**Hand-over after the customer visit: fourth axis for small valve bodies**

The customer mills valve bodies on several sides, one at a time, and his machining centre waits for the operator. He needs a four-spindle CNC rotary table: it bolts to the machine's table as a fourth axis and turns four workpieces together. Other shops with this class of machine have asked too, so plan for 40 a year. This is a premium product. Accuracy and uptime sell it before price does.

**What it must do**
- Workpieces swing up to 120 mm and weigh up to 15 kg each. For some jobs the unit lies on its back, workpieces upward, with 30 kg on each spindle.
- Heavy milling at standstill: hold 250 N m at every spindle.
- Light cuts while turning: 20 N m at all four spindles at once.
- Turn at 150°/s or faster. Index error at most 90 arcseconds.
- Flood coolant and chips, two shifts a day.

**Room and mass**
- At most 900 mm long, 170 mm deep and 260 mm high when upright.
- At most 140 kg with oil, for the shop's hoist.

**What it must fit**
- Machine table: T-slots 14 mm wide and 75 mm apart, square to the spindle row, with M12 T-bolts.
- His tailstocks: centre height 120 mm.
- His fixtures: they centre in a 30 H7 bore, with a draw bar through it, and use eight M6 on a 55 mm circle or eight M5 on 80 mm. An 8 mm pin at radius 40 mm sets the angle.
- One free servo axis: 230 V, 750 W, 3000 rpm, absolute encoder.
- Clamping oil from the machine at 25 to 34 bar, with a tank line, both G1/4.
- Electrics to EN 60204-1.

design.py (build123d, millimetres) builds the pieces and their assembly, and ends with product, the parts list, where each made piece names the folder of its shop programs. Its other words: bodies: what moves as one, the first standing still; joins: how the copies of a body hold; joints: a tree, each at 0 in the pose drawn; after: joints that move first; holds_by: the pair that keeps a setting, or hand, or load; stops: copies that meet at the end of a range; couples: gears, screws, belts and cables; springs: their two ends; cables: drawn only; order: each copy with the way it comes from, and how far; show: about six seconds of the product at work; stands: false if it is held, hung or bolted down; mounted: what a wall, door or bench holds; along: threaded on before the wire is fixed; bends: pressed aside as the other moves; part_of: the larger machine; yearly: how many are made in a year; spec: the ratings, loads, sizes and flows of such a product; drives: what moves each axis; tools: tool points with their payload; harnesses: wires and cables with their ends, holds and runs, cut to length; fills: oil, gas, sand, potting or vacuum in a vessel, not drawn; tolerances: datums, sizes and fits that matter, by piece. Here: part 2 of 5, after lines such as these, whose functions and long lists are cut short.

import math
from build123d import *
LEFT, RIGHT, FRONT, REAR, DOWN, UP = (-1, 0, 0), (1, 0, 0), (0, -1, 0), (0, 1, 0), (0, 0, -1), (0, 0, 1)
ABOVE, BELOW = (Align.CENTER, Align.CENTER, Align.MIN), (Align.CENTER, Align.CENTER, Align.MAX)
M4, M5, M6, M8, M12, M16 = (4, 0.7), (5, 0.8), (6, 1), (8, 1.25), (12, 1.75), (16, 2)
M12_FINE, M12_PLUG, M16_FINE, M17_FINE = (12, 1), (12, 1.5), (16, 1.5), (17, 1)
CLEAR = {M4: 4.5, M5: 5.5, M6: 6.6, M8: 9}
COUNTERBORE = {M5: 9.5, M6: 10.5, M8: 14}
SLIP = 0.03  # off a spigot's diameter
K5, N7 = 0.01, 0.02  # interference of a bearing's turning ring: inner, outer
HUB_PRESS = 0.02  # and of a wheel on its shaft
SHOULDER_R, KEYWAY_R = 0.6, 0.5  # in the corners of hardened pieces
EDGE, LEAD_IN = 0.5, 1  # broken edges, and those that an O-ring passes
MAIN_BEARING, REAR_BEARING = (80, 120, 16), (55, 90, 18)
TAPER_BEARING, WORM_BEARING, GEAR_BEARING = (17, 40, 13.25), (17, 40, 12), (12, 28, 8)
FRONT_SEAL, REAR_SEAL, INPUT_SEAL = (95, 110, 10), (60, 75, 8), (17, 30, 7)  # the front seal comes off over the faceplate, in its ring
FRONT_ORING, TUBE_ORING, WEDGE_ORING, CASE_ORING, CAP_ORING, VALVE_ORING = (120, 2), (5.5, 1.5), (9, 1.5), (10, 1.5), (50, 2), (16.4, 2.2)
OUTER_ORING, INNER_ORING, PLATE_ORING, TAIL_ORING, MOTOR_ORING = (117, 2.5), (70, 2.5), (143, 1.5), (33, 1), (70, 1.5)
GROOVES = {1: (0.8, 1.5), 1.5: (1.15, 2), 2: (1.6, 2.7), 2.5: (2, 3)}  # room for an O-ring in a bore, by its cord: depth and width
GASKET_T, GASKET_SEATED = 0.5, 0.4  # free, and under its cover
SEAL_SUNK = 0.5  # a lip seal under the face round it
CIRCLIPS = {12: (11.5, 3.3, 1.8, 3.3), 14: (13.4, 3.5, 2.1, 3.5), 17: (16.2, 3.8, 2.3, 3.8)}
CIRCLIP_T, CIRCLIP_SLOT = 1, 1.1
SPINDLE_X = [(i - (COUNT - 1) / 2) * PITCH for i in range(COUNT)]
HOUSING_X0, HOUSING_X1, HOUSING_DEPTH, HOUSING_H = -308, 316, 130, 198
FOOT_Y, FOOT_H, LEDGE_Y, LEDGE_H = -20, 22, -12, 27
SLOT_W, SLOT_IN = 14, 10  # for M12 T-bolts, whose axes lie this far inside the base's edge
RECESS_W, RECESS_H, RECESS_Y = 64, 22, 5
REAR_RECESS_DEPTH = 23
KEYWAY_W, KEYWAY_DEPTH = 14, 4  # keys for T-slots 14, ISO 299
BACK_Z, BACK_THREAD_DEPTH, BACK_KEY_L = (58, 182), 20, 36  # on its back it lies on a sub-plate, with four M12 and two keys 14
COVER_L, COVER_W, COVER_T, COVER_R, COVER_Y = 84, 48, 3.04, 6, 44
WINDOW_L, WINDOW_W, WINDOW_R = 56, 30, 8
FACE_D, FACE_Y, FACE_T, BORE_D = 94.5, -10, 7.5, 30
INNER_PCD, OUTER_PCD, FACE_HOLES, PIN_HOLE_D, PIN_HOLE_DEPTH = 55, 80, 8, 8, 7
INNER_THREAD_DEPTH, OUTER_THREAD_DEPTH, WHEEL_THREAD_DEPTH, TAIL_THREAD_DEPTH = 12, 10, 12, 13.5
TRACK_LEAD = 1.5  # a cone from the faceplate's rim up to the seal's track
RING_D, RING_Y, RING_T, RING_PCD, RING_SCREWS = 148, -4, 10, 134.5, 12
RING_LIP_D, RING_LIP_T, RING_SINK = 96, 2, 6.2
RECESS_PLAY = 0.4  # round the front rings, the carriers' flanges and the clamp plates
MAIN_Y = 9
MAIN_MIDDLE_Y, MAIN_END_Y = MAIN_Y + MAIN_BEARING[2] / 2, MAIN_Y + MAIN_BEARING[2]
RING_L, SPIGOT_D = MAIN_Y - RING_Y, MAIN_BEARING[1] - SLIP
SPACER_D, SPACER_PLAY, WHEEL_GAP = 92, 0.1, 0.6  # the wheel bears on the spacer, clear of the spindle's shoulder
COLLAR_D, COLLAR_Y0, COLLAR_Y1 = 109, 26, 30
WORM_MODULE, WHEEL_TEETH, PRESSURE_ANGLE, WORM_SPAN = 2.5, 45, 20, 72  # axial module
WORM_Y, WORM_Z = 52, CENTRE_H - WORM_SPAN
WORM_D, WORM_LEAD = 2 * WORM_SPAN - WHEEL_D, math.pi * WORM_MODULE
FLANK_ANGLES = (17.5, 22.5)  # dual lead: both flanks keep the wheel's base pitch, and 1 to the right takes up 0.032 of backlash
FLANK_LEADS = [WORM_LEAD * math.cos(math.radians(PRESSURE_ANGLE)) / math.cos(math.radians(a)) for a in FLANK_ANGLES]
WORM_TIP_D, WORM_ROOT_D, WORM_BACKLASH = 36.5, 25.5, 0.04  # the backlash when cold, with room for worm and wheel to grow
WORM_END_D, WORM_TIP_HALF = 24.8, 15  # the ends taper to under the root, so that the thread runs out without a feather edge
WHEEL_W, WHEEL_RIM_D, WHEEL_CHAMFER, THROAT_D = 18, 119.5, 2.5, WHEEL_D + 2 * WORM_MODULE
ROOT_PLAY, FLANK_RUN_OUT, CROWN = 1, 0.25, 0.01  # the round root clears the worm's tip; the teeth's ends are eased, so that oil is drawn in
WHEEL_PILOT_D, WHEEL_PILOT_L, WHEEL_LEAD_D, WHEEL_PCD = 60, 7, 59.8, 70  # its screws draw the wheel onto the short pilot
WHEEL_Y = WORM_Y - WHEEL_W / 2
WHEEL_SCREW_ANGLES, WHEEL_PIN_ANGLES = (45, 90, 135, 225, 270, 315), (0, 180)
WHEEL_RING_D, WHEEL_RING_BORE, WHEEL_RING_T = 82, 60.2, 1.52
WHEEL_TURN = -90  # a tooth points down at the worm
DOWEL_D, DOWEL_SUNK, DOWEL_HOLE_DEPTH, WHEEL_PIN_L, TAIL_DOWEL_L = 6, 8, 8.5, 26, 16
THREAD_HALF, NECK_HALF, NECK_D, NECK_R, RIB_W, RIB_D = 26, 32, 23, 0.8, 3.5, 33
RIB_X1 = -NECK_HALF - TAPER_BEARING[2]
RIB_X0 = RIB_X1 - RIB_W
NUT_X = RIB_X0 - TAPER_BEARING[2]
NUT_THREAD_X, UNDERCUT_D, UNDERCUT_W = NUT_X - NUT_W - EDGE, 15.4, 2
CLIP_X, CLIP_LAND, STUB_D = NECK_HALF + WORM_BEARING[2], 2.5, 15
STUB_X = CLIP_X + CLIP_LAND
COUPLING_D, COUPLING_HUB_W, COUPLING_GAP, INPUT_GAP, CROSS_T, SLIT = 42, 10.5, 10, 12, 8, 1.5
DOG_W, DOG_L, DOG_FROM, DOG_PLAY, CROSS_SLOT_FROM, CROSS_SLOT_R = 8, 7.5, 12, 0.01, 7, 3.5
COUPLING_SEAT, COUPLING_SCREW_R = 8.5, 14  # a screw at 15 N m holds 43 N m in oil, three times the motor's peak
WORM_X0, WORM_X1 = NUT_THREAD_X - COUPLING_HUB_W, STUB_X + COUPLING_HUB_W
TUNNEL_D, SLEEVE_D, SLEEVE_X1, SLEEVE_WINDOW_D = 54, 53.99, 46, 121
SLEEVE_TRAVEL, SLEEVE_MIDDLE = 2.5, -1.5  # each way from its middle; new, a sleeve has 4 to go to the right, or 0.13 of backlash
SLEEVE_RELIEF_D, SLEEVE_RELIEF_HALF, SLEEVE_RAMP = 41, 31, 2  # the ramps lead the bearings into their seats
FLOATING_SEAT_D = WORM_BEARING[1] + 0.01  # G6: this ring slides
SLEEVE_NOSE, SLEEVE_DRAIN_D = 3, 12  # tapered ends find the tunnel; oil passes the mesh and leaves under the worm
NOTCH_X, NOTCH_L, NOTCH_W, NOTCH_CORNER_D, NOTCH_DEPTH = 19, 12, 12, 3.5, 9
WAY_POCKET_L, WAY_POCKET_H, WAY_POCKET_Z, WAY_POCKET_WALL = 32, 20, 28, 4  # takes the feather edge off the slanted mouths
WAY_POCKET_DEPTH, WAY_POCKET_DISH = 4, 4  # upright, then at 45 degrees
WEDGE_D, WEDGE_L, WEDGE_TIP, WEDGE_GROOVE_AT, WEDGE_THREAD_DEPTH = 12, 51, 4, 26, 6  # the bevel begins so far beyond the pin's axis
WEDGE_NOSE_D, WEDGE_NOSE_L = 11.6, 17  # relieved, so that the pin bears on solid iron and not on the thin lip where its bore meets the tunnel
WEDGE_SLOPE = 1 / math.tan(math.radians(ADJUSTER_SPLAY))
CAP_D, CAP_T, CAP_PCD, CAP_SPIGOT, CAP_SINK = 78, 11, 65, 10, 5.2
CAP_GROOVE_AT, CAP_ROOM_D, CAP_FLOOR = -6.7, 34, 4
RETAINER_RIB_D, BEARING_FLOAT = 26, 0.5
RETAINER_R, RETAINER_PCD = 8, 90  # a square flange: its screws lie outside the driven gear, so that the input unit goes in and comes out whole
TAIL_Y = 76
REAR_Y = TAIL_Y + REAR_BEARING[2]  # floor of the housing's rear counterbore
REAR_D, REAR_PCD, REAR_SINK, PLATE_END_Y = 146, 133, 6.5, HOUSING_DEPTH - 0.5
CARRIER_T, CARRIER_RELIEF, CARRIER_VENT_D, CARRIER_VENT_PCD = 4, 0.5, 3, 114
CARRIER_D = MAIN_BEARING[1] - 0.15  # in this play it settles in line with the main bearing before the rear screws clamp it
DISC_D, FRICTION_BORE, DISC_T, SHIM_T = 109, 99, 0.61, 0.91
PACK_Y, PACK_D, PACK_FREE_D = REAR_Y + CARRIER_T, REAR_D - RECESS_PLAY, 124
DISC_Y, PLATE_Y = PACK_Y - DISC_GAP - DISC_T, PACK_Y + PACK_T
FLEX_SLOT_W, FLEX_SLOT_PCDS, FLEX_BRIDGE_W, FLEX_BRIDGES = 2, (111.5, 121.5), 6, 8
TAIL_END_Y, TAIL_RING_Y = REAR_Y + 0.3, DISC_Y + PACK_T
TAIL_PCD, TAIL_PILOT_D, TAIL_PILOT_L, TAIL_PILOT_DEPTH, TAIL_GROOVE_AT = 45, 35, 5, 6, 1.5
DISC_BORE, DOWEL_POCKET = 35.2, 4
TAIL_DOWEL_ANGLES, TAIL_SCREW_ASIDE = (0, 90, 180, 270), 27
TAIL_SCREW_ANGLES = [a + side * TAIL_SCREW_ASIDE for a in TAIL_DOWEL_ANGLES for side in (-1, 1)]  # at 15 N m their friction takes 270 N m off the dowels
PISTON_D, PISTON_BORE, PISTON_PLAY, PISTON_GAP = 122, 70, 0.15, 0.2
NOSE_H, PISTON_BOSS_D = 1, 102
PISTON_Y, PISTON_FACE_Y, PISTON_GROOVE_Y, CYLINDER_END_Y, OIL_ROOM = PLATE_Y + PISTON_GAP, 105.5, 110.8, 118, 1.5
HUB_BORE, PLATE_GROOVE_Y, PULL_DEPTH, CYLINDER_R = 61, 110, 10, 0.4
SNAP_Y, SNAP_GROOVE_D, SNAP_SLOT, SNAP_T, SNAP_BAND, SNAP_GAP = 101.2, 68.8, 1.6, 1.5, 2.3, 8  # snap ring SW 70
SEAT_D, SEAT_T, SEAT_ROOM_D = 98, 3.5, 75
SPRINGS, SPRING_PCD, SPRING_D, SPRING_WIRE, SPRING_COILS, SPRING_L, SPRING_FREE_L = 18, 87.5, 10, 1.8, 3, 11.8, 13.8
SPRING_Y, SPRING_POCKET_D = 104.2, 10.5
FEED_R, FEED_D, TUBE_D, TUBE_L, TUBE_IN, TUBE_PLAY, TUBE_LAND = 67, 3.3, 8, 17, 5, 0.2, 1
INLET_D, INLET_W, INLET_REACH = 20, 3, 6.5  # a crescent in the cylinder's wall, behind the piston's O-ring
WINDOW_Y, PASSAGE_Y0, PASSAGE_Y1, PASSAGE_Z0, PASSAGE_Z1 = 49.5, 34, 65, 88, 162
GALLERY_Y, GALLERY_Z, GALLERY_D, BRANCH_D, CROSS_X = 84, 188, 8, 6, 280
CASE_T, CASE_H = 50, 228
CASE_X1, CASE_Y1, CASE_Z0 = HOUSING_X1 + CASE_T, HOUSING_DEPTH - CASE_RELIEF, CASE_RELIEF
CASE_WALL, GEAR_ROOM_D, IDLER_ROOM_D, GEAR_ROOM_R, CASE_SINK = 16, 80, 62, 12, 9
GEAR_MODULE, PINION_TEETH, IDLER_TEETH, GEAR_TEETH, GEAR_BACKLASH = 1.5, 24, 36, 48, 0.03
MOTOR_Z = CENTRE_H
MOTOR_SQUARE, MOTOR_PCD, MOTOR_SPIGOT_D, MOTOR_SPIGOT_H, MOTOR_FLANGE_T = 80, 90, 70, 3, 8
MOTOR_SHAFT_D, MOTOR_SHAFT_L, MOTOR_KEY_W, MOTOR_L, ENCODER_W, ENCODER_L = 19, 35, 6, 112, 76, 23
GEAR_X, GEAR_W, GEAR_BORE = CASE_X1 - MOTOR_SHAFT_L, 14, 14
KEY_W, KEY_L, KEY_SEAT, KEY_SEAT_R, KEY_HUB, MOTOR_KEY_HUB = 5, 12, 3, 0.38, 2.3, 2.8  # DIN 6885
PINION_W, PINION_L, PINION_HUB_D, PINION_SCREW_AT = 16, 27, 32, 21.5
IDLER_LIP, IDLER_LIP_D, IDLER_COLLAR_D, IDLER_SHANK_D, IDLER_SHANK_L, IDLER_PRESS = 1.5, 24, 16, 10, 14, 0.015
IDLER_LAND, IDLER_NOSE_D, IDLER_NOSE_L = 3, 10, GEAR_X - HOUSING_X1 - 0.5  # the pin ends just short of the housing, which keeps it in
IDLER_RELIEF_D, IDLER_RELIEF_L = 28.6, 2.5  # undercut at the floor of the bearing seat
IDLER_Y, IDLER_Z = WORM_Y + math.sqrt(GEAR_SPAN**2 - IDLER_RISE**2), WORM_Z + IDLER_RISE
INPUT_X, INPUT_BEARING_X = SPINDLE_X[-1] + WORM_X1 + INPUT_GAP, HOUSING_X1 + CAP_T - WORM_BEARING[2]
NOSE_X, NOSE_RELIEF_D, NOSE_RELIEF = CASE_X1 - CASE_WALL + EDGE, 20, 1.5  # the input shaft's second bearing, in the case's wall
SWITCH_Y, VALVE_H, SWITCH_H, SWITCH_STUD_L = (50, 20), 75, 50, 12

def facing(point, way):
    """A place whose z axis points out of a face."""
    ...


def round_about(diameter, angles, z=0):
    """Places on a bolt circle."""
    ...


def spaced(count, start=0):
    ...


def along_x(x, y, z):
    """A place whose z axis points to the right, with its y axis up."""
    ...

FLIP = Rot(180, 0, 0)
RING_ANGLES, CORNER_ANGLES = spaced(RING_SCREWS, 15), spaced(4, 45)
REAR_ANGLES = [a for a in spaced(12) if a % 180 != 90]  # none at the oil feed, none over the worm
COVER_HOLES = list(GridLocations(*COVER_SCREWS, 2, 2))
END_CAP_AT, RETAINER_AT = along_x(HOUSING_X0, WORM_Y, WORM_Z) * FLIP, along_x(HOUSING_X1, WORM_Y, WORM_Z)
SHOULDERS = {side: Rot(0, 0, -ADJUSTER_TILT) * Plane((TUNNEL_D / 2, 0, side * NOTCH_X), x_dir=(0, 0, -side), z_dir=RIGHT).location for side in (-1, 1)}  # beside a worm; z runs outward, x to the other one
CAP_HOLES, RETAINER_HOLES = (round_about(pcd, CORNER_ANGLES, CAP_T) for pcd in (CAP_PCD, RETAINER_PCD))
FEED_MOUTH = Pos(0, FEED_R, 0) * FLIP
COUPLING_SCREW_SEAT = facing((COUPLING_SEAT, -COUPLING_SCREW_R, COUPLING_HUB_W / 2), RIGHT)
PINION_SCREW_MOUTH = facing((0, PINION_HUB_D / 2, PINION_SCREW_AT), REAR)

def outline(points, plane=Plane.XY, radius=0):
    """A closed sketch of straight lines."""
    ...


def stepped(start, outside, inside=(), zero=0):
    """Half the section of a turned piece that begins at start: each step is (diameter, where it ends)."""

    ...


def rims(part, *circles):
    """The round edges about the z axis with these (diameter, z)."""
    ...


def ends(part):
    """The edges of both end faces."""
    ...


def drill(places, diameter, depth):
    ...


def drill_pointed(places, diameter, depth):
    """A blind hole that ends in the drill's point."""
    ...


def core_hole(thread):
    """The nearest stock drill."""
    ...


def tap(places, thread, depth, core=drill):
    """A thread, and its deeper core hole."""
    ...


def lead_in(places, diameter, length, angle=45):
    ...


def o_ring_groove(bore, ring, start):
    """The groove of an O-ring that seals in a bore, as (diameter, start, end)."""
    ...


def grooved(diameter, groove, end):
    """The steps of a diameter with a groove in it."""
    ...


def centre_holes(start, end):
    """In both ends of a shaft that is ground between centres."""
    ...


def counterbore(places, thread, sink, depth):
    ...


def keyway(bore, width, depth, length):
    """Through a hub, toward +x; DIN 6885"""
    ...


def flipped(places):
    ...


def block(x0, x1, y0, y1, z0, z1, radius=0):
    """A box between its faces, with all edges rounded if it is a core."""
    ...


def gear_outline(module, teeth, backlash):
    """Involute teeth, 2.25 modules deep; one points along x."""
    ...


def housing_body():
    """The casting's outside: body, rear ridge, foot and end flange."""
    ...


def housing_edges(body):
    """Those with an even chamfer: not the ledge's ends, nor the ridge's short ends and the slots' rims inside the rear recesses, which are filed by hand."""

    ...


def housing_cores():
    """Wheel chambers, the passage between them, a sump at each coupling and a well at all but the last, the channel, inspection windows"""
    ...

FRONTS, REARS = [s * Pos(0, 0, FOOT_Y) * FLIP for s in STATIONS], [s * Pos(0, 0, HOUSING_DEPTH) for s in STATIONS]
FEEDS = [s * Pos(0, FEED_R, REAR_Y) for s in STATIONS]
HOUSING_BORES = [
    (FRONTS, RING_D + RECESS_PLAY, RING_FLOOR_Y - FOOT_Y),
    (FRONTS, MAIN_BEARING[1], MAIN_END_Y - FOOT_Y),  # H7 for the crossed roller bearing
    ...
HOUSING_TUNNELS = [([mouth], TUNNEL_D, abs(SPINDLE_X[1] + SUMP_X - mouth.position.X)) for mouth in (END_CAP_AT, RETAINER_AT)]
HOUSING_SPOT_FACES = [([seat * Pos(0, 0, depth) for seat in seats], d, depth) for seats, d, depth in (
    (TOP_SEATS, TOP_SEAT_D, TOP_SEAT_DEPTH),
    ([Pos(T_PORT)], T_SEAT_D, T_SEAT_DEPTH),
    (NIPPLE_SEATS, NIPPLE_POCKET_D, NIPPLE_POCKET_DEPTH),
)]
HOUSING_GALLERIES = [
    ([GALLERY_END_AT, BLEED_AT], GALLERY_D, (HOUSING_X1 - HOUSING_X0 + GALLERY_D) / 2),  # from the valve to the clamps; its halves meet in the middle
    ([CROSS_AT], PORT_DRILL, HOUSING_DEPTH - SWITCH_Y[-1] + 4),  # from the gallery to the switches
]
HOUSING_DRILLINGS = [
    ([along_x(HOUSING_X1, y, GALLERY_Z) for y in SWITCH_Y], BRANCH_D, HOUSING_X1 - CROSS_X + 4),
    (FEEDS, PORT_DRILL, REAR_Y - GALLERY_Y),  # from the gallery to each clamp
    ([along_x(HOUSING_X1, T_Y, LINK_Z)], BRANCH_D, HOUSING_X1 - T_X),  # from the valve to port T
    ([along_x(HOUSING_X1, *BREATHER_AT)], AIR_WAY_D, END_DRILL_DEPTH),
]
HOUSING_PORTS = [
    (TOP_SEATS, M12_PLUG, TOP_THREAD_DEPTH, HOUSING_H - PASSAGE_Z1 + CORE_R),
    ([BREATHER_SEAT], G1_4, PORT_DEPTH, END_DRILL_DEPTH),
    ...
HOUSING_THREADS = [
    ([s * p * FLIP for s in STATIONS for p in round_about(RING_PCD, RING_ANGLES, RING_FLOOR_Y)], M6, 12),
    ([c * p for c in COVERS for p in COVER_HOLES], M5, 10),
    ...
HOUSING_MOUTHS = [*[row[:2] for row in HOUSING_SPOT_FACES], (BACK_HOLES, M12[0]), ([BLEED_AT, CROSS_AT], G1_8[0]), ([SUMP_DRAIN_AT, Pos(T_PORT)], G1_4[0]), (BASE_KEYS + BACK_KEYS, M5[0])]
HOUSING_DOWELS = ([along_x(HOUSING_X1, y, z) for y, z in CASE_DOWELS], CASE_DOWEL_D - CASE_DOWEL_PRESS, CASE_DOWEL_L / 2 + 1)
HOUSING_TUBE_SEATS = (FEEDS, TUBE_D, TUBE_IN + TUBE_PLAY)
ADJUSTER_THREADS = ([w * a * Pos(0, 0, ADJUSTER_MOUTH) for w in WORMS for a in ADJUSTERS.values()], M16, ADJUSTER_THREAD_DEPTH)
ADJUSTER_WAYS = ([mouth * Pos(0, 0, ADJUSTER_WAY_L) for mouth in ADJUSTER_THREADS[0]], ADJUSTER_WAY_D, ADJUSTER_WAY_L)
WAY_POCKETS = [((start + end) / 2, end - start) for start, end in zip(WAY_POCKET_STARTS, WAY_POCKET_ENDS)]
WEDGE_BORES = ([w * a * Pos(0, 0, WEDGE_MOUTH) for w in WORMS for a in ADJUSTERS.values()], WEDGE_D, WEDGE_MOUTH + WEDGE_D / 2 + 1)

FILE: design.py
def make_housing():
    with BuildPart() as housing:
        add(housing_body())

        # Bolt slots and nut recesses
        for y, depth in ((FOOT_Y, RECESS_Y - FOOT_Y), (HOUSING_DEPTH, -REAR_RECESS_DEPTH)):
            with BuildSketch(Plane.XZ.offset(-y)):
                with Locations(*[(x, FOOT_H + RECESS_H / 2) for x in SPINDLE_X]):
                    SlotOverall(RECESS_W, RECESS_H)
            extrude(amount=-depth, mode=Mode.SUBTRACT)
            with BuildSketch():
                with Locations(*[(x, y) for x in SPINDLE_X]):
                    SlotCenterToCenter(2 * SLOT_IN, SLOT_W, rotation=90)
            extrude(amount=FOOT_H, mode=Mode.SUBTRACT)
        add(block(-KEYWAY_W / 2, KEYWAY_W / 2, FOOT_Y, HOUSING_DEPTH, 0, KEYWAY_DEPTH), mode=Mode.SUBTRACT)

        # Key seats in the rear face
        with BuildSketch(Plane.XZ.offset(-HOUSING_DEPTH)):
            with Locations(*[(0, z) for z in BACK_Z]):
                SlotOverall(BACK_KEY_L, KEYWAY_W, rotation=90)
        extrude(amount=KEYWAY_DEPTH, mode=Mode.SUBTRACT)

        # Pockets at the adjusters' mouths
        with BuildSketch(Plane.XZ.offset(WAY_POCKET_DEPTH - HOUSING_DEPTH)) as pockets:
            for x, length in WAY_POCKETS:
                with Locations((x, WAY_POCKET_Z)):
                    SlotOverall(length, WAY_POCKET_H)
        extrude(amount=-WAY_POCKET_DEPTH, mode=Mode.SUBTRACT)
        extrude(pockets.sketch, WAY_POCKET_DISH, taper=45, mode=Mode.SUBTRACT)
        chamfer(list(housing_edges(housing.part)), EDGE)

        # The ledge's ends at the front recesses; the chamfer runs out on the foot
        for x in SPINDLE_X:
            for y, width in ((LEDGE_Y, RECESS_W + 4 * EDGE), (LEDGE_Y + 2 * EDGE, RECESS_W)):
                with BuildSketch(Plane.XZ.offset(-y)):
                    with Locations((x, FOOT_H + RECESS_H / 2)):
                        SlotOverall(width, RECESS_H)
            loft(ruled=True, mode=Mode.SUBTRACT)

        add(housing_cores(), mode=Mode.SUBTRACT)
        for holes in (*HOUSING_BORES, *HOUSING_TUNNELS, *HOUSING_SPOT_FACES, HOUSING_DOWELS, HOUSING_TUBE_SEATS, ADJUSTER_WAYS, WEDGE_BORES):
            drill(*holes)
        lead_in([RETAINER_AT, END_CAP_AT], TUNNEL_D, LEAD_IN)
        lead_in(REARS, REAR_D, LEAD_IN)
        lead_in(FRONTS[-1:], RING_D + RECESS_PLAY, EDGE)  # where the last recess nicks the end flange
        for mouths, diameter in HOUSING_MOUTHS:
            lead_in(mouths, diameter, EDGE)
        lead_in(FEEDS, TUBE_D, EDGE)
        lead_in(WEDGE_BORES[0], WEDGE_D, EDGE)
        for threads in (*HOUSING_THREADS, ADJUSTER_THREADS):
            tap(*threads)
        for mouths, thread, depth, through in HOUSING_PORTS:
            drill(mouths, thread[0], depth)
            drill_pointed(mouths, core_hole(thread), through)
        for holes in (*HOUSING_GALLERIES, *HOUSING_DRILLINGS):
            drill(*holes)
    return housing.part


def make_top_cover():
    with BuildPart() as cover:
        with BuildSketch():
            RectangleRounded(COVER_L, COVER_W, COVER_R)
        extrude(amount=COVER_T)
        drill(flipped(COVER_HOLES), CLEAR[M5], COVER_T)
    return cover.part


def make_top_gasket():
    with BuildPart() as gasket:
        with BuildSketch():
            RectangleRounded(COVER_L, COVER_W, COVER_R)
            with Locations((0, WINDOW_Y - COVER_Y)):
                RectangleRounded(WINDOW_L, WINDOW_W, WINDOW_R, mode=Mode.SUBTRACT)
        extrude(amount=GASKET_T)
        drill(flipped(COVER_HOLES), CLEAR[M5], GASKET_T)
    return gasket.part


# ---------------------------------------------------------------- spindle unit


# Behind the faceplate's rim: seal track, main bearing's seat, wheel's pilot and the lead to it, rear bearing's seat
SPINDLE_L, SPINDLE_SHOULDER = TAIL_END_Y - FACE_Y, WHEEL_Y - WHEEL_GAP - FACE_Y
SPINDLE_STEPS = [(FRONT_SEAL[0], MAIN_Y - FACE_Y), (MAIN_BEARING[0], SPINDLE_SHOULDER), (WHEEL_PILOT_D + HUB_PRESS, WHEEL_Y + WHEEL_PILOT_L - FACE_Y),
                 (WHEEL_LEAD_D, TAIL_Y - FACE_Y), (REAR_BEARING[0] + K5, SPINDLE_L)]
# The faceplate takes a fixture: bore 30 H7, M6 on 55, M5 on 80, pin hole 8 H8
INNER_THREADS = (flipped(round_about(INNER_PCD, spaced(FACE_HOLES))), M6, INNER_THREAD_DEPTH)
OUTER_THREADS = (flipped(round_about(OUTER_PCD, spaced(FACE_HOLES, 180 / FACE_HOLES))), M5, OUTER_THREAD_DEPTH)
PIN_HOLE = (flipped(round_about(OUTER_PCD, [90])), PIN_HOLE_D, PIN_HOLE_DEPTH)
# Screws and pins of the worm wheel and of the brake discs
WHEEL_THREADS = (round_about(WHEEL_PCD, [a + WHEEL_TURN for a in WHEEL_SCREW_ANGLES], SPINDLE_SHOULDER), M6, WHEEL_THREAD_DEPTH)
WHEEL_PIN_HOLES = (round_about(WHEEL_PCD, [a + WHEEL_TURN for a in WHEEL_PIN_ANGLES], SPINDLE_SHOULDER), DOWEL_D, DOWEL_HOLE_DEPTH)
TAIL_THREADS = (round_about(TAIL_PCD, TAIL_SCREW_ANGLES, SPINDLE_L), M6, TAIL_THREAD_DEPTH)
TAIL_DOWELS = (round_about(TAIL_PCD, TAIL_DOWEL_ANGLES, SPINDLE_L), DOWEL_D, DOWEL_HOLE_DEPTH)


def make_spindle():
    track, seat, pilot, lead, tail = SPINDLE_STEPS
    with BuildPart() as spindle:
        revolve(stepped(0, [(FACE_D, FACE_T), *SPINDLE_STEPS], [(BORE_D, SPINDLE_L - TAIL_PILOT_DEPTH), (TAIL_PILOT_D, SPINDLE_L)]), Axis.Z)
        with Locations((0, 0, FACE_T)):
            Cone(FACE_D / 2, FRONT_SEAL[0] / 2, TRACK_LEAD, align=BELOW)
        drill([FLIP], BORE_D, FACE_T)
        chamfer(ends(spindle) + rims(spindle, track, seat, lead), EDGE)
        fillet(rims(spindle, *[(d, begin) for (_, begin), (d, _) in ((track, seat), (seat, pilot), (lead, tail))]), SHOULDER_R)
        for threads in (INNER_THREADS, OUTER_THREADS, WHEEL_THREADS, TAIL_THREADS):
            tap(*threads, core=drill_pointed)
        for holes in (PIN_HOLE, WHEEL_PIN_HOLES, TAIL_DOWELS):
            drill_pointed(*holes)
        lead_in(PIN_HOLE[0], PIN_HOLE_D, EDGE)
        lead_in(INNER_THREADS[0], M6[0], EDGE)
    return spindle.part


RING_HOLES = (flipped(round_about(RING_PCD, RING_ANGLES)), M6, RING_SINK, RING_T)
JACKING_HOLES = flipped(round_about(RING_PCD, spaced(2)))


def make_front_ring():
    with BuildPart() as ring:
        revolve(stepped(0, [(RING_D, RING_T), (SPIGOT_D, RING_L)], [(RING_LIP_D, RING_LIP_T), (FRONT_SEAL[1], RING_L)]), Axis.Z)
        chamfer(ends(ring), EDGE)
        counterbore(*RING_HOLES)
        drill(JACKING_HOLES, M5[0], RING_T)
    return ring.part


def make_bearing_spacer():
    """Through it the wheel clamps the main bearing's inner ring. It is ground to fit, to bring the throat over the worm"""
    with BuildPart() as spacer:
        revolve(stepped(MAIN_END_Y, [(SPACER_D, COLLAR_Y0), (COLLAR_D, COLLAR_Y1), (SPACER_D, WHEEL_Y)], [(MAIN_BEARING[0] + SPACER_PLAY, WHEEL_Y)], MAIN_END_Y), Axis.Z)
        chamfer(ends(spacer), EDGE)
    return spacer.part


def flank_z(flank, d, turn, backlash=WORM_BACKLASH):
    """Where the first or second flank of the worm's gap lies at a diameter, after so many turns."""
    half = WORM_LEAD / 4 + backlash / 2 + (d - WORM_D) / 2 * math.tan(math.radians(FLANK_ANGLES[flank]))
    return (turn - 0.25) * FLANK_LEADS[flank] + (half if flank else -half)  # a gap lies on top, in the middle


def wheel_point(flank, aside, d):
    """Radius and angle at which a worm's flank touches the wheel's tooth with its diameter d, so far aside of the wheel's middle."""
    r, lead = d / 2, FLANK_LEADS[flank]
    height, rolling_r = math.sqrt(r**2 - aside**2), lead * WHEEL_TEETH / math.tau
    along = flank_z(flank, d, math.atan2(height, aside) / math.tau, -2 * CROWN * (2 * aside / WHEEL_W) ** 2)
    slope = (1 if flank else -1) * math.tan(math.radians(FLANK_ANGLES[flank])) * height / r + lead / math.tau * aside / r**2
    x, y = (WORM_SPAN - rolling_r - height) / slope, WORM_SPAN - height  # from here the flank's normal meets the pitch point
    return math.hypot(x, y), (x - along) / rolling_r - math.atan2(x, y)


def wheel_flank(flank, aside):
    """Four such points, from beyond the worm's tip to beyond the wheel's rim."""
    first = last = WORM_TIP_D + 2 * FLANK_RUN_OUT
    while wheel_point(flank, aside, last)[0] < WHEEL_RIM_D / 2 + FLANK_RUN_OUT:
        last -= 0.001
    return [wheel_point(flank, aside, first + (last - first) * k / 3) for k in range(4)]


def wheel_gap(aside):
    """A section of the gap after the first tooth: two cubic flanks and a round root."""
    flanks = [[Vector(r, 0).rotate(Axis.Z, math.degrees(angle) + flank * 360 / WHEEL_TEETH) for r, angle in wheel_flank(flank, aside)] for flank in (0, 1)]
    feet, tips = ([points[k] for points in flanks] for k in (0, -1))
    root_r = WORM_SPAN - math.sqrt((WORM_TIP_D / 2 + ROOT_PLAY) ** 2 - aside**2)
    with BuildSketch(Plane.XY.offset(WHEEL_W / 2 + aside)) as gap:
        with BuildLine():
            for a, b, c, d in flanks:
                Bezier(a, (18 * b - 5 * a - 9 * c + 2 * d) / 6, (18 * c - 5 * d - 9 * b + 2 * a) / 6, d)
            ThreePointArc(feet[0], (feet[0] + feet[1]).normalized() * root_r, feet[1])
            Line(*tips)
        make_face()
    return gap.sketch


WHEEL_HOLES = [(round_about(WHEEL_PCD, angles, WHEEL_W), d, WHEEL_W) for angles, d in ((WHEEL_SCREW_ANGLES, CLEAR[M6]), (WHEEL_PIN_ANGLES, DOWEL_D))]
WHEEL_JACKING_HOLES = round_about(WHEEL_PCD, spaced(2, 22.5), WHEEL_W)


def make_worm_wheel():
    """Throated: each tooth wraps the worm, and touches it along a line across the whole face"""
    with BuildPart() as gap:
        loft([wheel_gap((WHEEL_W / 2 + FLANK_RUN_OUT) * k / 3) for k in range(-3, 4)])
    with BuildPart() as wheel:
        revolve(stepped(0, [(WHEEL_RIM_D, WHEEL_W)], [(WHEEL_PILOT_D, WHEEL_W)]), Axis.Z)
        chamfer(rims(wheel, (WHEEL_RIM_D, 0), (WHEEL_RIM_D, WHEEL_W)), WHEEL_CHAMFER)
        chamfer(rims(wheel, (WHEEL_PILOT_D, 0)), EDGE)
        for holes in (*WHEEL_HOLES, (WHEEL_JACKING_HOLES, M5[0], WHEEL_W)):
            drill(*holes)
        with Locations((0, 0, WHEEL_W / 2)):
            Torus(WORM_SPAN, WORM_SPAN - THROAT_D / 2, mode=Mode.SUBTRACT)
        with PolarLocations(0, WHEEL_TEETH):
            add(gap.part, mode=Mode.SUBTRACT)
    return wheel.part


def make_wheel_ring():
    """Spreads the screws' load on the bronze, and shuts the spring pins in"""
    with BuildPart() as ring:
        Cylinder(WHEEL_RING_D / 2, WHEEL_RING_T, align=ABOVE)
        Hole(WHEEL_RING_BORE / 2)
        drill(round_about(WHEEL_PCD, WHEEL_SCREW_ANGLES, WHEEL_RING_T), CLEAR[M6], WHEEL_RING_T)
    return ring.part


# ---------------------------------------------------------------- clamp


def rim_holes(thickness):
    """For the rear screws and the feed tube, in each piece that they pass."""
    return [(round_about(REAR_PCD, REAR_ANGLES, thickness), CLEAR[M6], thickness), ([Pos(0, FEED_R, thickness)], TUBE_D + TUBE_PLAY, thickness)]


def tail_holes(thickness, dowel_hole=DOWEL_D):
    """For the tail's screws and dowels, in each piece that they pass."""
    return [(round_about(TAIL_PCD, angles, thickness), d, thickness) for angles, d in ((TAIL_SCREW_ANGLES, CLEAR[M6]), (TAIL_DOWEL_ANGLES, dowel_hole))]


def drilled_ring(bore, outside, thickness, rows):
    with BuildPart() as ring:
        Cylinder(outside / 2, thickness, align=ABOVE)
        Hole(bore / 2)
        for holes in rows:
            drill(*holes)
    return ring.part


CARRIER_SPIGOT, CARRIER_FACE = REAR_BEARING[2], CARRIER_T - SHIM_T
CARRIER_INSIDE = [(REAR_BEARING[1], CARRIER_FACE - CARRIER_RELIEF), (FRICTION_BORE, CARRIER_FACE), (PACK_FREE_D, CARRIER_T)]
CARRIER_VENTS = (round_about(CARRIER_VENT_PCD, spaced(2, 90), CARRIER_FACE), CARRIER_VENT_D, CARRIER_SPIGOT + CARRIER_FACE)  # vent and drain of the discs' room
CARRIER_JACKING_HOLES = round_about(REAR_PCD, spaced(2, 15), CARRIER_T)


def make_bearing_carrier():
    """Holds the floating rear bearing; the floor of its recess is the fixed clamp face."""
    with BuildPart() as carrier:
        revolve(stepped(-CARRIER_SPIGOT, [(CARRIER_D, 0), (PACK_D, CARRIER_T)], CARRIER_INSIDE), Axis.Z)
        chamfer(carrier.edges().group_by(Axis.Z)[0] + rims(carrier, (PACK_D, 0), (PACK_D, CARRIER_T)), EDGE)
        for holes in (*rim_holes(CARRIER_T), CARRIER_VENTS, (CARRIER_JACKING_HOLES, M5[0], CARRIER_T)):
            drill(*holes)
    return carrier.part


TAIL_SPACER_T = DISC_Y - TAIL_END_Y


def make_tail_spacer():
    """Ground to fit: the measured depth from the carrier's clamp face to the spindle's end, and one running gap."""
    return drilled_ring(DISC_BORE, REAR_SEAL[0], TAIL_SPACER_T, tail_holes(TAIL_SPACER_T))


def make_brake_disc():
    return drilled_ring(DISC_BORE, DISC_D, DISC_T, tail_holes(DISC_T))


def make_hub_shim():
    """Between the two brake discs."""
    return drilled_ring(DISC_BORE, REAR_SEAL[0], SHIM_T, tail_holes(SHIM_T, CLEAR[M6]))


def make_rim_shim():
    """Between the two clamp plates."""
    return drilled_ring(PACK_FREE_D, PACK_D, SHIM_T, rim_holes(SHIM_T))


def make_clamp_plate():
    """Its friction ring hangs on the rim by two rows of bridges: free along the axis, and without play about it."""
    with BuildPart() as plate:
        add(drilled_ring(FRICTION_BORE, PACK_D, DISC_T, rim_holes(DISC_T)))
        with BuildSketch():
            for row, pcd in enumerate(FLEX_SLOT_PCDS):
                half = math.degrees((FLEX_BRIDGE_W + FLEX_SLOT_W) / pcd)
                for a in spaced(FLEX_BRIDGES, row * 180 / FLEX_BRIDGES):
                    SlotArc(Edge.make_circle(pcd / 2, start_angle=a + half, end_angle=a + 360 / FLEX_BRIDGES - half), FLEX_SLOT_W)
        extrude(amount=DISC_T, mode=Mode.SUBTRACT)
    return plate.part


# From the tail ring's face on the discs
TAIL_NOSE, TAIL_RING_L = TAIL_END_Y - TAIL_PILOT_L - TAIL_RING_Y, PLATE_END_Y - TAIL_RING_Y
TAIL_GROOVE = o_ring_groove(TAIL_PILOT_D, TAIL_ORING, TAIL_NOSE + TAIL_GROOVE_AT)  # between the coolant in the bore and the oil
TAIL_RING_HOLES = (round_about(TAIL_PCD, TAIL_SCREW_ANGLES, TAIL_RING_L), M6, REAR_SINK, TAIL_RING_L)
TAIL_RING_POCKETS = (flipped(round_about(TAIL_PCD, TAIL_DOWEL_ANGLES)), CLEAR[M6], DOWEL_POCKET)  # they keep the dowels in


def make_tail_ring():
    """Clamps the brake discs to the spindle, in which its spigot centres it; the rear seal runs on it."""
    with BuildPart() as ring:
        revolve(stepped(TAIL_NOSE, [*grooved(TAIL_PILOT_D - SLIP, TAIL_GROOVE, 0), (REAR_SEAL[0], TAIL_RING_L)], [(BORE_D, TAIL_RING_L)]), Axis.Z)
        chamfer(rims(ring, (TAIL_PILOT_D - SLIP, TAIL_NOSE), (REAR_SEAL[0], 0), (BORE_D, TAIL_RING_L)), EDGE)
        chamfer(rims(ring, (REAR_SEAL[0], TAIL_RING_L)), LEAD_IN)
        counterbore(*TAIL_RING_HOLES)
        drill_pointed(*TAIL_RING_POCKETS)
    return ring.part


# From the piston's nose
PISTON_FACE, PISTON_BACK, PISTON_L = (y - PISTON_Y for y in (PISTON_FACE_Y, CYLINDER_END_Y - OIL_ROOM, CYLINDER_END_Y))
OUTER_GROOVE = o_ring_groove(PISTON_D, OUTER_ORING, PISTON_GROOVE_Y - PISTON_Y)
INNER_GROOVE = (PISTON_BORE + PISTON_D - OUTER_GROOVE[0], *OUTER_GROOVE[1:])
SPRING_POCKETS = (flipped(round_about(SPRING_PCD, spaced(SPRINGS), PISTON_FACE)), SPRING_POCKET_D, SPRING_Y + SPRING_L - PISTON_FACE_Y)

def make_piston():
    outer_d = PISTON_D - PISTON_PLAY
    outside = [(DISC_D, NOSE_H), *grooved(outer_d, OUTER_GROOVE, PISTON_BACK), (PISTON_BOSS_D, PISTON_L)]
    with BuildPart() as piston:
        revolve(stepped(0, outside, [(FRICTION_BORE, PISTON_FACE), *grooved(PISTON_BORE, INNER_GROOVE, PISTON_L)]), Axis.Z)
        chamfer(rims(piston, (outer_d, PISTON_BACK), (PISTON_BORE, PISTON_L)), EDGE)
        drill(*SPRING_POCKETS)
    return piston.part


def make_return_spring():
    return make_plain_ring(SPRING_D - 2 * SPRING_WIRE, SPRING_D, SPRING_L)


SEAT_INSIDE = [(SEAT_ROOM_D, SNAP_Y + SNAP_T + SEAT_T - SPRING_Y), (PISTON_BORE, SEAT_T)]


def make_spring_seat():
    """The return springs stand on it, and a snap ring holds it on the cylinder's hub."""
    with BuildPart() as seat:
        revolve(stepped(0, [(SEAT_D, SEAT_T)], SEAT_INSIDE), Axis.Z)
    return seat.part


# From the rear plate's face on the clamp plates
PLATE_FLOOR, PLATE_L = CYLINDER_END_Y - PLATE_Y, PLATE_END_Y - PLATE_Y
HUB_D, PLATE_SEAL_SEAT = PISTON_BORE - PISTON_PLAY, PLATE_L - REAR_SEAL[2] - SEAL_SUNK
PLATE_GROOVE, SNAP_GROOVE = o_ring_groove(REAR_D, PLATE_ORING, PLATE_GROOVE_Y - PLATE_Y), (SNAP_GROOVE_D, SNAP_Y - PLATE_Y, SNAP_Y + SNAP_SLOT - PLATE_Y)
PLATE_HOLES = (round_about(REAR_PCD, REAR_ANGLES, PLATE_L), M6, REAR_SINK, PLATE_L)
PULL_THREADS = (round_about(REAR_PCD, spaced(2, 15), PLATE_L), M6, PULL_DEPTH)  # to draw it out of its pocket; blind, so that they don't leak
# Oil comes along the rim and turns in at the top of the cylinder, where its air gathers
TUBE_SEAT = ([FEED_MOUTH], TUBE_D, REAR_Y - TUBE_IN + TUBE_L + TUBE_PLAY - PLATE_Y)
FEED_HOLE, INLET_AT = ([FEED_MOUTH], FEED_D, PLATE_FLOOR), Pos(0, (PISTON_D - INLET_D) / 2 + INLET_REACH, PLATE_FLOOR)


def make_rear_plate():
    """The ring cylinder, with the seat of the rear seal. It is centred and sealed in the housing by its rim."""
    with BuildPart() as plate:
        revolve(stepped(0, grooved(REAR_D - SLIP, PLATE_GROOVE, PLATE_L), [(HUB_BORE, PLATE_SEAL_SEAT), (REAR_SEAL[1], PLATE_L)]), Axis.Z)
        revolve(stepped(0, [(PISTON_D, PLATE_FLOOR)], grooved(HUB_D, SNAP_GROOVE, PLATE_FLOOR)), Axis.Z, mode=Mode.SUBTRACT)
        chamfer(rims(plate, (REAR_D - SLIP, 0), (REAR_D - SLIP, PLATE_L), (REAR_SEAL[1], PLATE_L), (HUB_D, 0)), EDGE)
        chamfer(rims(plate, (PISTON_D, 0)), LEAD_IN)
        fillet(rims(plate, (PISTON_D, PLATE_FLOOR), (HUB_D, PLATE_FLOOR)), CYLINDER_R)
        counterbore(*PLATE_HOLES)
        tap(*PULL_THREADS)
        drill_pointed(*TUBE_SEAT)
        lead_in([FEED_MOUTH], TUBE_D, EDGE)
        drill_pointed(*FEED_HOLE)
        drill([INLET_AT], INLET_D, INLET_W)
    return plate.part


TUBE_GROOVES = [o_ring_groove(TUBE_D, TUBE_ORING, start) for start in (TUBE_LAND, TUBE_L - TUBE_LAND - GROOVES[TUBE_ORING[1]][1])]


def make_feed_tube():
    """Takes the oil from the housing to the rear plate. Carrier, clamp plates and rear plate pass over it one way round only."""
    with BuildPart() as tube:
        revolve(stepped(0, grooved(TUBE_D - SLIP, TUBE_GROOVES[0], TUBE_L)[:2] + grooved(TUBE_D - SLIP, TUBE_GROOVES[1], TUBE_L), [(FEED_D, TUBE_L)]), Axis.Z)
    return tube.part


# ---------------------------------------------------------------- worm line


def worm_gap(turn):
    """The gap between two flanks; it widens along the worm."""
    corners = ((0, WORM_ROOT_D), (0, WORM_TIP_D + 1), (1, WORM_TIP_D + 1), (1, WORM_ROOT_D))
    return outline([(d / 2, flank_z(flank, d, turn)) for flank, d in corners], Plane.XZ).face()


def make_worm():
    seat_d, lead = TAPER_BEARING[0], sum(FLANK_LEADS) / 2
    steps = [(STUB_D - SLIP, NUT_THREAD_X), (M17_FINE[0], NUT_X - UNDERCUT_W / 2), (UNDERCUT_D, NUT_X + UNDERCUT_W / 2), (seat_d, -NECK_HALF),
             (NECK_D, -THREAD_HALF), (WORM_TIP_D, THREAD_HALF), (NECK_D, NECK_HALF),
             (seat_d + K5, CLIP_X), (CIRCLIPS[seat_d][0], CLIP_X + CIRCLIP_SLOT), (seat_d, STUB_X), (STUB_D - SLIP, WORM_X1)]
    with BuildPart() as worm:
        revolve(stepped(WORM_X0, steps), Axis.Z)
        chamfer(ends(worm) + rims(worm, (M17_FINE[0], NUT_THREAD_X), (seat_d, STUB_X)), EDGE)
        for end in (-THREAD_HALF, THREAD_HALF):
            tip = worm.faces().filter_by(GeomType.CYLINDER).sort_by(SortBy.AREA)[-1]
            chamfer(rims(worm, (WORM_TIP_D, end)), THREAD_HALF - WORM_TIP_HALF, (WORM_TIP_D - WORM_END_D) / 2, reference=tip)
        fillet(rims(worm, (NECK_D, -THREAD_HALF), (NECK_D, THREAD_HALF)), NECK_R)
        fillet(rims(worm, (seat_d, -NECK_HALF), (seat_d + K5, NECK_HALF)), SHOULDER_R)
        centre_holes(WORM_X0, WORM_X1)
        for turn in range(-4, 4):
            path = Edge.make_helix(lead, lead, WORM_D / 2, center=(0, 0, (flank_z(0, WORM_D, turn) + flank_z(1, WORM_D, turn)) / 2))
            sweep([worm_gap(turn), worm_gap(turn + 1)], path, multisection=True, is_frenet=True, mode=Mode.SUBTRACT)
    return worm.part


SLEEVE_RELIEF = [(FLOATING_SEAT_D, SLEEVE_RELIEF_HALF), (SLEEVE_RELIEF_D, SLEEVE_RELIEF_HALF - SLEEVE_RAMP),
                 (SLEEVE_RELIEF_D, SLEEVE_RAMP - SLEEVE_RELIEF_HALF), (TAPER_BEARING[1], -SLEEVE_RELIEF_HALF)]


SLEEVE_DRAIN = ([facing((0, -TUNNEL_D / 2, SLEEVE_MIDDLE), FRONT)], SLEEVE_DRAIN_D, TUNNEL_D / 4)
NOTCHES = [Pos(0, 0, SLEEVE_MIDDLE) * shoulder for shoulder in SHOULDERS.values()]
NOTCH_CORNERS = ([notch * Pos(0, side * NOTCH_W / 2, 0) for notch in NOTCHES for side in (-1, 1)], NOTCH_CORNER_D, NOTCH_DEPTH)  # drilled out, so that the pin meets no radius


def notch_outline(place):
    """A square shoulder and a round end."""
    with BuildSketch(Plane(place)) as notch:
        SlotOverall(2 * NOTCH_L, NOTCH_W)
        split(bisect_by=Plane.YZ, keep=Keep.BOTTOM)
    return notch.sketch


def make_worm_sleeve():
    """Carries one worm in its bearings, and slides in the tunnel to set the backlash."""
    seat_d = TAPER_BEARING[1]
    inside = [(seat_d, RIB_X0), (RIB_D, RIB_X1), (seat_d, 0), (FLOATING_SEAT_D, SLEEVE_X1)]
    with BuildPart() as sleeve:
        revolve(stepped(NUT_X, [(SLEEVE_D, SLEEVE_X1)], inside), Axis.Z)
        chamfer(rims(sleeve, (SLEEVE_D, NUT_X), (SLEEVE_D, SLEEVE_X1)), SLEEVE_NOSE, LEAD_IN, reference=sleeve.faces().sort_by(SortBy.AREA)[-1])
        chamfer(rims(sleeve, (seat_d, NUT_X), (FLOATING_SEAT_D, SLEEVE_X1)), EDGE)
        fillet(rims(sleeve, (seat_d, RIB_X0), (seat_d, RIB_X1)), SHOULDER_R)
        revolve(outline([(0, SLEEVE_RELIEF_HALF), *[(d / 2, z) for d, z in SLEEVE_RELIEF], (0, -SLEEVE_RELIEF_HALF)], Plane.XZ), Axis.Z, mode=Mode.SUBTRACT)
        with BuildSketch(Plane.YZ):  # window for the wheel
            with Locations((WORM_SPAN, SLEEVE_MIDDLE)):
                SlotCenterToCenter(2 * SLEEVE_TRAVEL, SLEEVE_WINDOW_D, rotation=90)
        extrude(amount=TUNNEL_D, both=True, mode=Mode.SUBTRACT)
        for notch in NOTCHES:
            extrude(notch_outline(notch), -NOTCH_DEPTH, mode=Mode.SUBTRACT)
        drill(*NOTCH_CORNERS)
        drill(*SLEEVE_DRAIN)
    return sleeve.part


WEDGE_GROOVE, WEDGE_THREAD = o_ring_groove(WEDGE_D, WEDGE_ORING, WEDGE_GROOVE_AT), ([Pos(0, 0, WEDGE_L)], M4, WEDGE_THREAD_DEPTH)


def make_wedge_pin():
    """Its bevel lies flat on a shoulder of the sleeve, and its O-ring keeps the oil from the screw. A thread steers it in and draws it out."""
    r = WEDGE_D / 2
    with BuildPart() as pin:
        revolve(stepped(0, [(WEDGE_NOSE_D, WEDGE_NOSE_L), *grooved(WEDGE_D - SLIP, WEDGE_GROOVE, WEDGE_L)]), Axis.Z)
        chamfer(ends(pin), EDGE)
        extrude(outline([(-WEDGE_TIP, 0), (r, 0), (r, (r + WEDGE_TIP) * WEDGE_SLOPE)], Plane.XZ), r, both=True, mode=Mode.SUBTRACT)
        tap(*WEDGE_THREAD, core=drill_pointed)
    return pin.part


def make_coupling_hub():
    """A slit clamp with two dogs; slackened, it lets the spindles be phased."""
    with BuildPart() as hub:
        Cylinder(COUPLING_D / 2, COUPLING_HUB_W, align=ABOVE)
        chamfer(hub.edges().group_by(Axis.Z)[0], EDGE)
        Hole(STUB_D / 2)
        with BuildSketch(Plane.XY.offset(COUPLING_HUB_W)):
            Circle(COUPLING_D / 2)
            Circle(DOG_FROM, mode=Mode.SUBTRACT)
            Rectangle(COUPLING_D + DOG_W, DOG_W, mode=Mode.INTERSECT)
        extrude(amount=DOG_L)
        chamfer(hub.edges().group_by(Axis.Z)[-1].filter_by(Axis.X), LEAD_IN)
        add(block(-SLIT / 2, SLIT / 2, -COUPLING_D, 0, 0, COUPLING_HUB_W), mode=Mode.SUBTRACT)
        add(block(COUPLING_SEAT, COUPLING_D, -COUPLING_D, COUNTERBORE[M6] / 2 - COUPLING_SCREW_R, 0, COUPLING_HUB_W), mode=Mode.SUBTRACT)  # a step for the head
        drill([COUPLING_SCREW_SEAT], CLEAR[M6], COUPLING_SEAT)
        drill([COUPLING_SCREW_SEAT], M6[0], COUPLING_D)
    return hub.part


def make_coupling_cross():
    """Floats between two hubs; their dogs slide in its slots."""
    with BuildPart() as cross:
        with BuildSketch():
            Circle(COUPLING_D / 2)
            with PolarLocations(CROSS_SLOT_FROM, 4):
                RectangleRounded(COUPLING_D / 2, DOG_W + DOG_PLAY, CROSS_SLOT_R, align=(Align.MIN, Align.CENTER), mode=Mode.SUBTRACT)
        extrude(amount=CROSS_T)
    return cross.part


# The spigot that both ends of the tunnel take, with its O-ring groove
CAP_GROOVE = o_ring_groove(TUNNEL_D, CAP_ORING, CAP_GROOVE_AT)
CAP_STEPS = grooved(TUNNEL_D - SLIP, CAP_GROOVE, 0)
RETAINER_INSIDE = [(INPUT_SEAL[1], INPUT_SEAL[2] + SEAL_SUNK - CAP_SPIGOT), (RETAINER_RIB_D, CAP_T - WORM_BEARING[2]), (WORM_BEARING[1], CAP_T)]


def make_end_cap():
    with BuildPart() as cap:
        revolve(stepped(-CAP_SPIGOT, [*CAP_STEPS, (CAP_D, CAP_T)], [(CAP_ROOM_D, CAP_T - CAP_FLOOR), (0, CAP_T)]), Axis.Z)
        chamfer(ends(cap), EDGE)
        counterbore(CAP_HOLES, M5, CAP_SINK, CAP_T)
    return cap.part


def make_input_retainer():
    with BuildPart() as retainer:
        with BuildSketch():
            RectangleRounded(CAP_D, CAP_D, RETAINER_R)
        extrude(amount=CAP_T)
        revolve(stepped(-CAP_SPIGOT, CAP_STEPS), Axis.Z)
        revolve(stepped(-CAP_SPIGOT, RETAINER_INSIDE), Axis.Z, mode=Mode.SUBTRACT)
        chamfer(ends(retainer), EDGE)
        counterbore(RETAINER_HOLES, M5, CAP_SINK, CAP_T)
    return retainer.part


# From the coupling: stub, seal track, bearing seat, collar, gear seat, circlip groove, shoulder, second bearing's seat
INPUT_STEPS = [(d, x - GEAR_X) for d, x in (
    (STUB_D - SLIP, INPUT_X + COUPLING_HUB_W), (INPUT_SEAL[0], INPUT_BEARING_X), (WORM_BEARING[0] + K5, HOUSING_X1 + CAP_T), (NECK_D, GEAR_X), (GEAR_BORE + HUB_PRESS, GEAR_X + GEAR_W),
    (CIRCLIPS[GEAR_BORE][0], GEAR_X + GEAR_W + CIRCLIP_SLOT), (GEAR_BORE - SLIP, NOSE_X), (GEAR_BEARING[0] + K5, NOSE_X + GEAR_BEARING[2]))]


def make_input_shaft():
    """It has a bearing on each side of its gear, and each takes the thrust one way."""
    stub, track, seat, _, (gear_seat_d, _), *_, (_, end) = INPUT_STEPS
    with BuildPart() as shaft:
        revolve(stepped(INPUT_X - GEAR_X, INPUT_STEPS), Axis.Z)
        chamfer(ends(shaft) + rims(shaft, (track[0], stub[1])), EDGE)
        fillet(rims(shaft, seat), SHOULDER_R)
        fillet(rims(shaft, (gear_seat_d, 0)), EDGE)
        centre_holes(INPUT_X - GEAR_X, end)
        with BuildSketch(Plane.YZ.offset(GEAR_BORE / 2 - KEY_SEAT)):  # keyway 5, DIN 6885
            with Locations((0, GEAR_W / 2)):
                SlotOverall(KEY_L, KEY_W, rotation=90)
        extrude(amount=KEY_SEAT, mode=Mode.SUBTRACT)
        fillet(shaft.faces().filter_by(Axis.X).sort_by(SortBy.AREA)[-1].edges(), KEY_SEAT_R)
    return shaft.part


# ---------------------------------------------------------------- gear case and motor cover


def make_driven_gear():
    with BuildPart() as gear:
        extrude(gear_outline(GEAR_MODULE, GEAR_TEETH, GEAR_BACKLASH), GEAR_W, dir=UP)
        Hole(GEAR_BORE / 2)
        chamfer(rims(gear, (GEAR_BORE, 0), (GEAR_BORE, GEAR_W)), EDGE)
        add(keyway(GEAR_BORE, KEY_W, KEY_HUB, GEAR_W), mode=Mode.SUBTRACT)  # keyed hub 14
    return gear.part


IDLER_SEAT_D, IDLER_SEAT_L = GEAR_BEARING[1] - N7, 2 * GEAR_BEARING[2]  # two bearings 6001
IDLER_RELIEF = [(IDLER_SEAT_D, IDLER_SEAT_L - IDLER_RELIEF_L), (IDLER_RELIEF_D, IDLER_SEAT_L - IDLER_RELIEF_L / 2), (IDLER_RELIEF_D, IDLER_SEAT_L), (IDLER_SEAT_D, IDLER_SEAT_L)]


def make_idler_gear():
    with BuildPart() as gear:
        extrude(gear_outline(GEAR_MODULE, IDLER_TEETH, GEAR_BACKLASH), IDLER_SEAT_L + IDLER_LIP, dir=UP)
        Hole(IDLER_LIP_D / 2)
        drill([FLIP], IDLER_SEAT_D, IDLER_SEAT_L)
        lead_in([FLIP], IDLER_SEAT_D, EDGE)
        revolve(outline([(d / 2, z) for d, z in IDLER_RELIEF], Plane.XZ), Axis.Z, mode=Mode.SUBTRACT)
        fillet(rims(gear, (IDLER_RELIEF_D, IDLER_SEAT_L)), SHOULDER_R)
    return gear.part


def make_pinion():
    with BuildPart() as pinion:
        extrude(gear_outline(GEAR_MODULE, PINION_TEETH, GEAR_BACKLASH), PINION_W, dir=UP)
        Cylinder(PINION_HUB_D / 2, PINION_L, align=ABOVE)
        Hole(MOTOR_SHAFT_D / 2)
        chamfer(rims(pinion, (MOTOR_SHAFT_D, 0), (MOTOR_SHAFT_D, PINION_L), (PINION_HUB_D, PINION_L)), EDGE)
        add(keyway(MOTOR_SHAFT_D, MOTOR_KEY_W, MOTOR_KEY_HUB, PINION_L), mode=Mode.SUBTRACT)  # keyed hub 19
        drill([PINION_SCREW_MOUTH], M5[0], PINION_HUB_D / 2)
    return pinion.part


def make_idler_pin():
    seat_d, wall = GEAR_BEARING[0], CASE_X1 - CASE_WALL - GEAR_X
    steps = [(IDLER_NOSE_D, -IDLER_LAND), (seat_d, -CIRCLIP_SLOT), (CIRCLIPS[seat_d][0], 0), (seat_d, IDLER_SEAT_L), (IDLER_COLLAR_D, wall), (IDLER_SHANK_D + IDLER_PRESS, wall + IDLER_SHANK_L)]
    with BuildPart() as pin:
        revolve(stepped(-IDLER_NOSE_L, steps), Axis.Z)
        chamfer(ends(pin) + rims(pin, (seat_d, -IDLER_LAND)), EDGE)
        centre_holes(-IDLER_NOSE_L, wall + IDLER_SHANK_L)
    return pin.part


def on_motor_side(*spots):
    return [along_x(CASE_T, y, z) for y, z in spots]


def on_joint_side(*spots):
    return [along_x(0, y, z) * FLIP for y, z in spots]


# Places on the gear case, whose x = 0 is its face on the housing
IN_CASE = Pos(-HOUSING_X1, 0, 0)
MOTOR_SEAT, VALVE_SEAT, *SWITCH_SEATS = on_motor_side((WORM_Y, MOTOR_Z), *[(y, GALLERY_Z) for y in (GALLERY_Y, *SWITCH_Y)])
ROOM_DEPTH = CASE_T - CASE_WALL
MOTOR_BORE, IDLER_BORE, NOSE_BORE = (([place * Pos(0, 0, -ROOM_DEPTH) for place in on_joint_side(spot)], d, depth) for spot, d, depth in (
    ((WORM_Y, MOTOR_Z), MOTOR_SPIGOT_D, CASE_WALL), ((IDLER_Y, IDLER_Z), IDLER_SHANK_D, CASE_WALL), ((WORM_Y, WORM_Z), GEAR_BEARING[1], EDGE + GEAR_BEARING[2] + BEARING_FLOAT)))
